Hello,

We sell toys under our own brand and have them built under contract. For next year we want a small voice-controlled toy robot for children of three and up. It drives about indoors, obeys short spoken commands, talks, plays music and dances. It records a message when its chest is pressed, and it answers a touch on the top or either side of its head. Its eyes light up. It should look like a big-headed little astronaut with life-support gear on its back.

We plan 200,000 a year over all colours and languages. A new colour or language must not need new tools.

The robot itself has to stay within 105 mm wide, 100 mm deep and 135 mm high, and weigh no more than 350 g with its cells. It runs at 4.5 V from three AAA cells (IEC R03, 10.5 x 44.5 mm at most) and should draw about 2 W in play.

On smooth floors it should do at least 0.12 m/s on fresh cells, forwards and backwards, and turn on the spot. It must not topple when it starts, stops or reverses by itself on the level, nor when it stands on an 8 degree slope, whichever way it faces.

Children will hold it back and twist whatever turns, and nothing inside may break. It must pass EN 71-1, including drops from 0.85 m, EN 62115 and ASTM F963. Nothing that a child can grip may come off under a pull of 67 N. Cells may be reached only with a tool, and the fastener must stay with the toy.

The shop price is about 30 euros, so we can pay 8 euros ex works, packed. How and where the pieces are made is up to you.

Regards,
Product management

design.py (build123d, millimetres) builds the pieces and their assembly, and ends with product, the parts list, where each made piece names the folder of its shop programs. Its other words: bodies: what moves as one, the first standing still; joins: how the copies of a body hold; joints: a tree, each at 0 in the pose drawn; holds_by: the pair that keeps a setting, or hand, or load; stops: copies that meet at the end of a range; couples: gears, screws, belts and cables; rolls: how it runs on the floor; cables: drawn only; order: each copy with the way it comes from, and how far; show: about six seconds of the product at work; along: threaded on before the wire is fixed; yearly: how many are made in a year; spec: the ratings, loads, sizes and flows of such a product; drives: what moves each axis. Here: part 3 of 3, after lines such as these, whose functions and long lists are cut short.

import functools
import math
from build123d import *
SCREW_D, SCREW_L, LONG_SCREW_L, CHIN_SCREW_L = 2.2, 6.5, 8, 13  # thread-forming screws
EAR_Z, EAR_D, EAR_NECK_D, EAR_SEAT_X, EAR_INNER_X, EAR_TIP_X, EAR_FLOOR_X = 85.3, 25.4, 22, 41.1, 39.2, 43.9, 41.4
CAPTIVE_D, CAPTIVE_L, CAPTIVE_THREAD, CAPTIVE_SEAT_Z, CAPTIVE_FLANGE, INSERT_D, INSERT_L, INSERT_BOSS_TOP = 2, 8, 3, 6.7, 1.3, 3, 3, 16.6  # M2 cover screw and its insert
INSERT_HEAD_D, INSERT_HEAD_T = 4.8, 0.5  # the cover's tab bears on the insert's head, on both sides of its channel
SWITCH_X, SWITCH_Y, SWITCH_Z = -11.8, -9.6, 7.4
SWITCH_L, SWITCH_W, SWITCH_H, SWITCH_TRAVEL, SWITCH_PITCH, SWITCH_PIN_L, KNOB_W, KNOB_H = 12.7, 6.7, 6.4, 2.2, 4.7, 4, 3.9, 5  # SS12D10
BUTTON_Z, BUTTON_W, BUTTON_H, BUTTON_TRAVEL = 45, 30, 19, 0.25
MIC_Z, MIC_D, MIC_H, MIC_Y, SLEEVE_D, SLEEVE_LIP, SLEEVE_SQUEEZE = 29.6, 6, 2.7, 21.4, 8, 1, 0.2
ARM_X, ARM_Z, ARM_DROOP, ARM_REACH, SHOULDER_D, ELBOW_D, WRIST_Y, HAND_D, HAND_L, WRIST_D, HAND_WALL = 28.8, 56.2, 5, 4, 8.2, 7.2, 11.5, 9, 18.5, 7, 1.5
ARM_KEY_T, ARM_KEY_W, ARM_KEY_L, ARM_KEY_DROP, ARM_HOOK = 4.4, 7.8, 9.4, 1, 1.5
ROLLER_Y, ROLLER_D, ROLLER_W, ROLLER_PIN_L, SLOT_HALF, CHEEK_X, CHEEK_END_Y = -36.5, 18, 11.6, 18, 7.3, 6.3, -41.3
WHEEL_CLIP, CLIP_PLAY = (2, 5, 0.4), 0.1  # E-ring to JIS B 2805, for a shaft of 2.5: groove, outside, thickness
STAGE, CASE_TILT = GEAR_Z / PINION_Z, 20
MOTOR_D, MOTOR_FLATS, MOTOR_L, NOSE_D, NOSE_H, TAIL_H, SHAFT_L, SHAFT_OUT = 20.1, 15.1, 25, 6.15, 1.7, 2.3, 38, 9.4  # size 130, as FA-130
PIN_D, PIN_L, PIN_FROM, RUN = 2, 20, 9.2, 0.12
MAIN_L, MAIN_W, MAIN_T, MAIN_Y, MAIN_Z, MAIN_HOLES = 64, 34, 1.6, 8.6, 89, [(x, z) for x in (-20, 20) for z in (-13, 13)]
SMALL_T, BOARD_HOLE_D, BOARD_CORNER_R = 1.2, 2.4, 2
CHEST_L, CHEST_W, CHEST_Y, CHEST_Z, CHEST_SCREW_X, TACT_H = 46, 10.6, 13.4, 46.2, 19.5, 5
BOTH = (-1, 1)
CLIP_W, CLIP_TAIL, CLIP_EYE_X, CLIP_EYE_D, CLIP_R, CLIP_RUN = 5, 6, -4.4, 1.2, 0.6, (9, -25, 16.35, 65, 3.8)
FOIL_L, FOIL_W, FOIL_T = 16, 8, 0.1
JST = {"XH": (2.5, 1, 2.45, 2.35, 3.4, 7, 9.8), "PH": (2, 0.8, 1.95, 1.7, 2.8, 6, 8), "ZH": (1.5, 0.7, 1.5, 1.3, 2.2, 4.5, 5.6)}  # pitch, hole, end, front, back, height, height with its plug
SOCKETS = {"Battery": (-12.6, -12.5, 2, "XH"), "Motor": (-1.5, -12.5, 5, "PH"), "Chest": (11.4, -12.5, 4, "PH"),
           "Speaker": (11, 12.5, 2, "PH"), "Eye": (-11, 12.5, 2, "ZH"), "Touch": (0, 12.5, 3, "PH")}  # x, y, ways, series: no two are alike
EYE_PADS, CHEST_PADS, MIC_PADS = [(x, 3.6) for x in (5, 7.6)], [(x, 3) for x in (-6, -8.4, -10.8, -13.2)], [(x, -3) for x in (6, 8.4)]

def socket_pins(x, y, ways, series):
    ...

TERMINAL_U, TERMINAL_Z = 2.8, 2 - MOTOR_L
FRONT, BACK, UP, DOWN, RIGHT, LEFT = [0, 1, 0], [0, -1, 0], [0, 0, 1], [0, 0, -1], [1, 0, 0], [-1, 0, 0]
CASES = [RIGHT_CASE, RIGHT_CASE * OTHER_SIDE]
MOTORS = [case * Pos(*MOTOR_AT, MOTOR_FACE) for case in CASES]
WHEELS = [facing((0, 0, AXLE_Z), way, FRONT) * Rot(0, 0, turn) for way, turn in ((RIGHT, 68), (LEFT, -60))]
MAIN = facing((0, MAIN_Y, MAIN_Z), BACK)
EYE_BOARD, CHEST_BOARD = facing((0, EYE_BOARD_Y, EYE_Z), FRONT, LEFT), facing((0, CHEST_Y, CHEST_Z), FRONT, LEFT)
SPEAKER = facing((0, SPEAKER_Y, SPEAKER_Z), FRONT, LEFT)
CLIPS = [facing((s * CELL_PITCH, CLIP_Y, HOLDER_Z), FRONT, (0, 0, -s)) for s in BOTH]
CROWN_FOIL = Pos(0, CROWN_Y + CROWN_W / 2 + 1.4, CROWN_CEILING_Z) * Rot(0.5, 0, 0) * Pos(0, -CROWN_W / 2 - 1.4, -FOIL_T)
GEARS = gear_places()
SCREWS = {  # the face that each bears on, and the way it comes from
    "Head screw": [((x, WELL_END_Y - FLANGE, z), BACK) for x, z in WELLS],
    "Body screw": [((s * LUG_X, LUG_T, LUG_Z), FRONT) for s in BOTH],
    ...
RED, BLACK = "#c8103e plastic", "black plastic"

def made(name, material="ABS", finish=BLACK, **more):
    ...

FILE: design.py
def unit(names, bought, finish, material, grams):
    return {name: {"bought": bought, "finish": f, "material": material, "grams": g} for name, f, g in zip(names, finish, grams)}


def copies(name, *numbers):
    return [f"{name}-{n}" for n in numbers]


def put(names, way=None, travel=30):
    return {"put": [names] if isinstance(names, str) else names, **({"from": way, "travel": travel} if way else {})}


def spot(place, x=0.0, y=0.0, z=0.0):
    return [round(v, 2) for v in (place * Pos(x, y, z)).position]


def wire(colour, *points, d=0.8):
    """A lead through the points: 30 AWG, or 26 AWG where d is 1."""
    points = [Vector(p) for p in points]
    chords = [(b - a).normalized() for a, b in zip(points, points[1:])]
    ways = [chords[0], *[(a + b).normalized() for a, b in zip(chords, chords[1:])], chords[-1]]
    return {"d": d, "finish": colour + " plastic", "through": [["frame", [round(v, 2) for v in p], [round(v, 2) for v in w]] for p, w in zip(points, ways)]}


def to_plug(name, way, rise=None):
    """The last points of a lead: a bow, and its way of the plug."""
    (x, y), top = socket_pins(*SOCKETS[name])[way], MAIN_T + JST[SOCKETS[name][-1]][-1]
    rise = math.copysign(4, y) if rise is None else rise
    return [spot(MAIN, x, y + rise, top + 6), spot(MAIN, x, y, top + 1.5), spot(MAIN, x, y, top)]


def train(n, side):
    """Bodies, joints, couples and order of one wheel's drive."""
    case, out, inward = CASES[n - 1], (RIGHT, LEFT)[n - 1], (LEFT, RIGHT)[n - 1]
    gears = copies("Compound gear", 3 * n - 2, 3 * n - 1, 3 * n)
    names = [f"{side} {what}" for what in ("rotor", "first gear", "second gear", "third gear", "wheel")]
    toothed = [f"Motor pinion-{n}", *gears, f"Output gear-{n}"]
    bodies = {name: [gear] for name, gear in zip(names, toothed)}
    bodies[names[0]] += [f"Motor rotor-{n}"]
    bodies[names[4]] += [f"{piece}-{n}" for piece in ("Axle", "Clutch hub", "Wheel clip", "Wheel core", "Tread", "Wheel dome")]
    return {"bodies": bodies,
            "joints": [{"name": name, "type": "hinge", "on": "frame", "moves": name, "at": spot(case * place, z=1), "axis": LEFT} for name, place in zip(names, GEARS)],
            "couples": [{"follows": names[k], "drive": names[k + 1], "ratio": -STAGE, "between": [toothed[k], toothed[k + 1]]} for k in (3, 2, 1, 0)],
            "joins": [[f"{a}-{n}", f"{b}-{n}", how] for a, b, how in (("Motor pinion", "Motor rotor", "press"), ("Output gear", "Axle", "press"), ("Wheel clip", "Axle", "snap"), ("Tread", "Wheel core", "press"),
                                                                      ("Wheel dome", "Wheel core", "glue"), ("Motor capacitor", "Motor can", "solder"))] + [[f"Gear pin-{n}", "Motor frame-1", "press"]],
            "motor": [put([f"Motor can-{n}", f"Motor rotor-{n}"], inward, 45), put(f"Motor capacitor-{n}", spot(Rot(case.orientation), y=1), 10), put(f"Motor pinion-{n}", out, 10)],
            "gears": [put(f"Gear pin-{n}", out, 10), *[put(gear, out, 18) for gear in gears],
                      {"group": f"{side} axle", "steps": [put(f"Axle-{n}"), put(f"Output gear-{n}", inward, 20)]}, put(f"@{side} axle", out, 22),
                      put(f"Gear cover-{n}", out, 32), put(copies("Case screw", 2 * n - 1, 2 * n), out, 20)],
            "wheel": [{"group": f"{side} tyre", "steps": [put(f"Wheel core-{n}"), put(f"Tread-{n}", out, 12), put(f"Clutch hub-{n}", out, 12)]}, put(f"@{side} tyre", out, 14),
                      put(f"Wheel clip-{n}", spot(Rot(WHEELS[n - 1].orientation), -1), 8), put(f"Wheel dome-{n}", out, 10)]}


TRAINS = [train(1, "right"), train(2, "left")]
each = lambda key: [item for t in TRAINS for item in t[key]]
switch_pin = lambda k: [SWITCH_X + SWITCH_PITCH * k, SWITCH_Y, SWITCH_Z + SWITCH_H + SWITCH_PIN_L]
clip_tail = lambda k: spot(CLIPS[k], CLIP_EYE_X, 0.9)
terminal = lambda k, s: spot(MOTORS[k], s * TERMINAL_U, MOTOR_FLATS / 2 + 1.2, TERMINAL_Z)
RED_BLACK, BLUE_GREY = list(enumerate(("red", "black"))), list(enumerate(("blue", "grey")))
JST_AMPS = {"XH": 3, "PH": 2, "ZH": 1}
SPRUNG = ("Link contact-2", "Link contact-1", "End contact-2")  # each has its spring soldered on before it goes into the holder

product = {
    "name": "AT-Robot voice-controlled two-wheeled toy robot",
    "yearly": 200000,
    "pieces": {
        **{k: v for name in ("Rear body", "Front body", "Head shell", "Head frame", "Wheel dome", "Battery cover") for k, v in made(name, finish=RED).items()},
        **{k: v for name in ("Lower grille", "Chest button", "Hand", "Crown pad", "Ear pad", "Head grille", "Wheel core",
                             "Battery bay", "Cell holder", "Speaker clamp") for k, v in made(name).items()},
        **made("Right arm", "PC"),
        **made("Left arm", "PC"),
        **made("Light mask", "PET"),
        **made("Counterweight", "sintered steel", "blackened steel"),
        **made("Microphone bar", finish="#e0281e plastic"),
        **made("Right exhaust", finish="chrome"),
        **made("Left exhaust", finish="chrome"),
        **made("Face panel", "PC", "#020203 clear"),
        **made("Hose", "TPE", "black rubber"),
        **made("Tread", "rubber NR", "black rubber"),
        **made("Microphone sleeve", "silicone", "black rubber"),
        **made("Roller", "acetal (POM)"),
        **made("Clutch hub", "acetal (POM)", "white plastic", flexible=True),
        **{k: v for name in ("Motor frame", "Gear cover", "Motor pinion", "Compound gear", "Output gear") for k, v in made(name, "acetal (POM)", "white plastic").items()},
        **made("Axle", "bolt steel 23MnB4", "nickel"),
        **made("Link contact", "steel DC01", "nickel"),
        **made("End contact", "steel DC01", "nickel"),
        **made("Bay clip", "phosphor bronze", "nickel", flexible=True),
        **made("Cell spring", "spring steel", "nickel"),
        **made("Touch foil", "copper", "copper"),
        **{k: v for name in ("Main board", "Eye board", "Chest board") for k, v in made(name, "FR4", "green").items()},
        **{name: {"bought": f"TAPPING {SCREW_D}x{SCREW_L}"} for name in [*SCREWS, "Clip screw"]},
        "Body screw": {"bought": f"TAPPING {SCREW_D}x{LONG_SCREW_L}"},
        "Chin screw": {"bought": f"TAPPING {SCREW_D}x{CHIN_SCREW_L}"},
        "Cover screw": {"bought": f"captive pan head screw M{CAPTIVE_D} x {CAPTIVE_L}, class 8.8, waisted, cross recess", "finish": "nickel", "material": "steel", "grams": 0.25,
                        "threads": [{"male": True, "d": CAPTIVE_D, "pitch": 0.4, "from": [0, 0, CAPTIVE_THREAD - CAPTIVE_L], "to": [0, 0, -CAPTIVE_L]}]},
        "Cover insert": {"bought": f"headed heat-set insert M{CAPTIVE_D} x {INSERT_L}, head {INSERT_HEAD_D} x {INSERT_HEAD_T}, for a hole of {INSERT_D}", "finish": "brass", "material": "brass", "grams": 0.17,
                         "threads": [{"male": False, "d": CAPTIVE_D, "pitch": 0.4, "from": [0, 0, 0], "to": [0, 0, -INSERT_L]}]},
        "Wheel clip": {"bought": f"E-ring JIS B 2805, size {WHEEL_CLIP[0]}", "finish": "blackened steel", "material": "spring steel", "grams": 0.04},
        "Gear pin": {"bought": f"ISO2338 {PIN_D}x{PIN_L}"},
        "Roller pin": {"bought": f"ISO2338 {PIN_D}x{ROLLER_PIN_L}"},
        "Cell": {"bought": "CELL AAA", "grams": 11.5},
        **unit(["Motor can", "Motor rotor"], "brushed DC motor, size 130, 4.5 V 0.4 W, 9000 rpm, 0.6 A at stall", ["zinc steel", "steel"], "steel", [11, 6]),
        **unit(["Motor capacitor"], "ceramic disc capacitor 100 nF 50 V, suppression", ["#c8862a plastic"], "ceramic", [0.1]),
        **unit(["Power switch", "Power switch slider"], "slide switch SS12D10G5, 2 A 125 V", ["nickel", BLACK], "steel", [1.4, 0.2]),
        **unit(["Tactile switch", "Tactile switch plunger"], "tactile switch 6 x 6 x 5, 1.6 N, 50 mA 12 V", [BLACK, BLACK], "PA6", [0.25, 0.05]),
        **unit(["Speaker"], "speaker 28 mm, 8 ohm 0.5 W", ["zinc steel"], "steel", [6]),
        **unit(["Microphone"], "electret microphone 6 x 2.7, 2 V 0.5 mA, 10 V at most", ["aluminium"], "aluminium", [0.2]),
        **unit(["Eye LED"], "colour-cycling RGB LED 5 mm, 3 V 20 mA", ["#19b4e6 plastic"], "epoxy", [0.3]),
        **{k: v for name, (_, _, n, series) in SOCKETS.items() for part in ("socket", "plug")
           for k, v in unit([f"{name} {part}"], f"JST {series} {part}, {n} ways, {JST_AMPS[series]} A", ["white plastic"], "PA6", [round(0.03 * n * JST[series][0], 2)]).items()},
    },
    "bodies": {"frame": ["Rear body-1"], **TRAINS[0]["bodies"], **TRAINS[1]["bodies"], "roller": ["Roller-1"], "button": ["Chest button-1", "Tactile switch plunger-1"], "slider": ["Power switch slider-1"]},
    "joins": [
        *each("joins"),
        *[[a + "-1", b + "-1", "glue"] for a, b in (("Microphone bar", "Front body"), ("Face panel", "Head frame"), ("Crown pad", "Head shell"), ("Head grille", "Head shell"), ("Speaker", "Head shell"))],
        *[[f"Ear pad-{n}", "Head frame-1", "glue"] for n in (1, 2)],
        ["Hand-1", "Right arm-1", "glue"], ["Hand-2", "Left arm-1", "glue"],
        *[[f"Touch foil-{n}", on, "glue"] for n, on in enumerate(("Ear pad-1", "Ear pad-2", "Head shell-1"), 1)],
        ["Hose-1", "Head shell-1", "snap"], ["Hose-1", "Rear body-1", "snap"], ["Roller pin-1", "Battery cover-1", "press"],
        ["Cover insert-1", "Rear body-1", "press"],
        *[[name, "Cell holder-1", "press"] for name in copies("Link contact", 1, 2) + copies("End contact", 1, 2)],
        *[[f"Cell spring-{n}", on, "solder"] for n, on in enumerate(SPRUNG, 1)],
        *[[f"{name} socket-1", "Main board-1", "solder"] for name in SOCKETS],
        *[[f"{name} plug-1", f"{name} socket-1", "press"] for name in SOCKETS],
        *[[name, "Eye board-1", "solder"] for name in copies("Eye LED", 1, 2)],
        ["Tactile switch-1", "Chest board-1", "solder"], ["Microphone-1", "Microphone sleeve-1", "press"], ["Microphone sleeve-1", "Front body-1", "press"],
    ],
    "joints": [
        *each("joints"),
        {"name": "roller", "type": "hinge", "on": "frame", "moves": "roller", "at": [0, ROLLER_Y, ROLLER_D / 2], "axis": LEFT},
        {"name": "record", "type": "slide", "on": "frame", "moves": "button", "at": [0, 20, CHEST_Z], "axis": BACK, "range": [0, BUTTON_TRAVEL], "holds_by": ["Tactile switch-1", "Tactile switch plunger-1"]},
        {"name": "power", "type": "slide", "on": "frame", "moves": "slider", "at": [SWITCH_X, SWITCH_Y, SWITCH_Z], "axis": LEFT, "range": [0, SWITCH_TRAVEL], "holds_by": ["Power switch-1", "Power switch slider-1"]},
    ],
    "stops": [{"joint": joint, "at": at, "between": pair} for joint, end, pair in (("record", BUTTON_TRAVEL, ["Tactile switch plunger-1", "Tactile switch-1"]), ("power", SWITCH_TRAVEL, ["Power switch slider-1", "Power switch-1"])) for at in (0, end)],
    "couples": each("couples"),
    # A motor gives 0.45 mN m at about 7500 rpm, and 1.7 at stall behind its bridge; through 133.6 to 1 at 66% the robot runs 0.15 m/s.
    # Its roller lifts at 1.8 m/s2, so the processor ramps both bridges over 0.25 s (0.7 m/s2), and stands for 0.15 s before it reverses.
    "drives": [{"joint": f"{side} wheel", "by": [f"Motor can-{n}", f"Motor rotor-{n}"], "rated": 0.04, "peak": 0.15, "speed": 335, "brake": False} for n, side in ((1, "right"), (2, "left"))],
    "rolls": {"along": FRONT, "wheels": [["right wheel", "Tread-1"], ["left wheel", "Tread-2"], ["roller", "Roller-1"]]},

    # Rails. 4.5 V, 1.6 A at most, in 26 AWG: three AAA cells, the bay clips, the 2 A power switch in the plus lead, and a 1.1 A resettable fuse on the main board.
    # 3.3 V, 0.1 A: a regulator on the main board, for the speech processor, its memory, the touch chip and the microphone.
    # Motors: one bridge of the DRV8847 each, 0.6 A at stall, a pair through the neck to one plug. Speaker: the PAM8302, 0.2 A. Eyes: a transistor, 20 mA.
    # Touch foils: one lead each to the AT42QT1070. Chest button and microphone: four leads from the chest board.
    # The microphone's lead is twisted with the ground; the processor's amplifier gives it a gain of 68.
    # The power switch cuts the drives.
    "cables": [
        wire("red", clip_tail(0), (-10.8, -12, 39), (-11.8, -12, 33), (-11.8, -8.6, 24), switch_pin(0), d=1),
        wire("red", switch_pin(1), (-7.8, -8.6, 23.5), (-7, -12, 33), (-5.8, -12.2, 46), (-9, -6, 60), *to_plug("Battery", 0), d=1),
        wire("black", clip_tail(1), (8, -12.5, 55), (-1, -11.5, 60), (-9, -9, 65), *to_plug("Battery", 1), d=1),
        *[wire(colour, terminal(0, s), (-9.5, 2 * s - 2, 50 + s), (-6 + s, -4, 62), *to_plug("Motor", k)) for (k, colour), s in zip(RED_BLACK, BOTH)],
        *[wire(colour, terminal(1, s), (8 - s, 5.5, 8), (7.4 - 0.5 * s, -3, 11.5), (7.4 - 0.5 * s, -8, 22), (6.8 - 0.5 * s, -12, 34), (5 - s, -10.5, 48), (2.2 - s, -6, 63), *to_plug("Motor", 4 - k))
          for (k, colour), s in zip(BLUE_GREY, BOTH)],
        *[wire(colour, spot(CHEST_BOARD, *pad), spot(CHEST_BOARD, *pad, -1), (-pad[0] + 1, 6, 52), (-pad[0] + 1.5, -2, 62), *to_plug("Chest", k))
          for k, (colour, pad) in enumerate(zip(("red", "black", "yellow", "white"), CHEST_PADS))],
        *[wire(colour, spot(CHEST_BOARD, *pad, SMALL_T), spot(CHEST_BOARD, pad[0] - 0.5, pad[1] - 2, 3), (-pad[0] * 0.6, 16.2, 35), (-1.2 * s, 16.6, 30.8), (-1.2 * s, MIC_Y - MIC_H - 0.3, MIC_Z))
          for (k, colour), pad, s in zip(RED_BLACK, MIC_PADS, BOTH)],
        # The leads of speaker and crown hang in a loop, so that the head shell can stand off while they are plugged in.
        *[wire(colour, spot(SPEAKER, -2.5 * s, 9.3, 3.4), (2.5 * s + 3, -29, 102), (10 + s, -25.5 + s, 94), (14 + s, -25 + s, 84), (15 + s, -19, 78.5 + s), (15 + s, -13 - s, 84), (13 + s, -13 - s, 96),
               *to_plug("Speaker", k, 1)) for (k, colour), s in zip(RED_BLACK, BOTH)],
        *[wire(colour, spot(EYE_BOARD, *pad), (-pad[0] - 0.5, 11.7, 99), (-pad[0] - 2, 11.3, 106), (-pad[0] - 3, 6, 110), (-10 - 2 * k, -1, 109.5), *to_plug("Eye", 1 - k)) for (k, colour), pad in zip(RED_BLACK, EYE_PADS)],
        *[wire("blue", (s * (EAR_FLOOR_X - FOIL_T), -1, EAR_Z), (s * 35, -3, EAR_Z + 1), (s * 20, -9, 92), (s * 5, -9, 96), *to_plug("Touch", 1 + s, -2)) for s in BOTH],
        wire("blue", spot(CROWN_FOIL, 0, -2), (0, -3, 114.5), (-4, -17, 110), (-8, -24, 98), (-9, -22, 84), (-6, -15, 84), (-2, -15, 97), *to_plug("Touch", 1, 1)),
    ],
    "order": [
        put("Rear body-1"), put("Cover insert-1", DOWN, 15), put(["Right exhaust-1", "Left exhaust-1"], BACK, 20), put(copies("Exhaust screw", 1, 2), FRONT, 35),
        put("Counterweight-1", FRONT, 45), put(copies("Weight screw", 1, 2), FRONT, 45),
        {"put": ["Power switch-1", "Power switch slider-1"], "path": [[0, 0, 7], [0, 25, 0]]},
        {"group": "bay", "steps": [put("Battery bay-1"), put(copies("Bay clip", 1, 2), FRONT, 12), put(copies("Clip screw", 1, 2), FRONT, 12)]},
        {"put": ["@bay"], "path": [[0, 0, 3.1], [0, 40, 0]]}, put(copies("Bay screw", 1, 2), FRONT, 30),
        {"group": "drive", "steps": [put("Motor frame-1"), *each("motor"), *each("gears")]},
        put("@drive", FRONT, 30),
        {"group": "chest", "steps": [
            put("Front body-1"), put("Microphone bar-1", FRONT, 5), put("Microphone sleeve-1", BACK, 28), put("Microphone-1", BACK, 28), put("Chest button-1", BACK, 30),
            {"group": "chest board", "steps": [put("Chest board-1"), put(["Tactile switch-1", "Tactile switch plunger-1"], FRONT, 8)]},
            put("@chest board", BACK, 25), put(copies("Board screw", 7, 8), BACK, 25),
            *[step for n, side, name in ((1, 1, "Right arm-1"), (2, -1, "Left arm-1")) for step in (
                {"group": f"arm {n}", "steps": [put(name), put(f"Hand-{n}", spot(Rot(-ARM_DROOP, 0, 0), y=1), 10)]}, {"put": [f"@arm {n}"], "path": [[side * 0.28, 0, 0], [0, 0.15 - ARM_KEY_W / 2, 0], [side * 15, 0, 0]]})]]},
        put("@chest", FRONT, 40), put(copies("Body screw", 1, 2), FRONT, 30), put("Lower grille-1", FRONT, 30), put(copies("Chin screw", 1, 2), BACK, 50),
        {"group": "face", "steps": [
            put("Head frame-1"), put("Light mask-1", FRONT, 15), put("Face panel-1", FRONT, 10),
            {"group": "eyes", "steps": [put("Eye board-1"), put(copies("Eye LED", 1, 2), FRONT, 6)]},
            put("@eyes", BACK, 28), put(copies("Board screw", 5, 6), BACK, 25),
            {"group": "main board", "steps": [put("Main board-1"), put([f"{name} socket-1" for name in SOCKETS], BACK, 6)]},
            put("@main board", BACK, 15), put(copies("Board screw", 1, 2, 3, 4), BACK, 20)]},
        put("@face", FRONT, 40), put([f"{name} plug-1" for name in SOCKETS], BACK, 8),
        *[step for n, way in ((1, LEFT), (2, RIGHT)) for step in ({"group": f"ear {n}", "steps": [put(f"Ear pad-{n}"), put(f"Touch foil-{n}", way, 8)]}, put(f"@ear {n}", BACK, 20))],
        {"group": "tub", "steps": [
            put("Head shell-1"), put("Head grille-1", BACK, 8), put("Crown pad-1", UP, 6), {"put": ["Touch foil-3"], "path": [[0, 0, -3], [0, 25, 0]]},
            put("Speaker-1", FRONT, 65), put("Speaker clamp-1", FRONT, 60), put(copies("Speaker screw", 1, 2), FRONT, 60)]},
        put("@tub", BACK, 60), put(copies("Head screw", 1, 2, 3, 4), BACK, 55), put("Hose-1", BACK, 12),
        *each("wheel"),
        {"group": "cells", "steps": [
            put("Cell holder-1"), put("End contact-1", FRONT, 14),
            *[step for n, (plate, side, way) in enumerate(zip(SPRUNG, (UP, DOWN, UP), (BACK, BACK, FRONT)), 1) for step in (
                {"group": f"contact {n}", "steps": [put(plate), put(f"Cell spring-{n}", side, 6)]}, put(f"@contact {n}", way, 14))],
            put(copies("Cell", 1, 2, 3), BACK, 14)]},
        put("@cells", DOWN, 75),
        {"group": "cover", "steps": [put("Battery cover-1"), put("Roller-1", BACK, 22), put("Roller pin-1", LEFT, 32)]},
        put("@cover", BACK, 38), put("Cover screw-1", DOWN, 12),
    ],
    "show": [
        {"light": True, "move": {"record": BUTTON_TRAVEL}, "seconds": 0.4}, {"move": {"record": 0}, "seconds": 0.3},
        {"move": {"roll": 240}, "seconds": 2}, {"light": True, "seconds": 0.5}, {"move": {"roll": 0}, "seconds": 2},
    ],
    "spec": {"size": [95, 90, 122], "grams": 305, "volts": 4.5, "watts": 2, "use": "toy"},
}
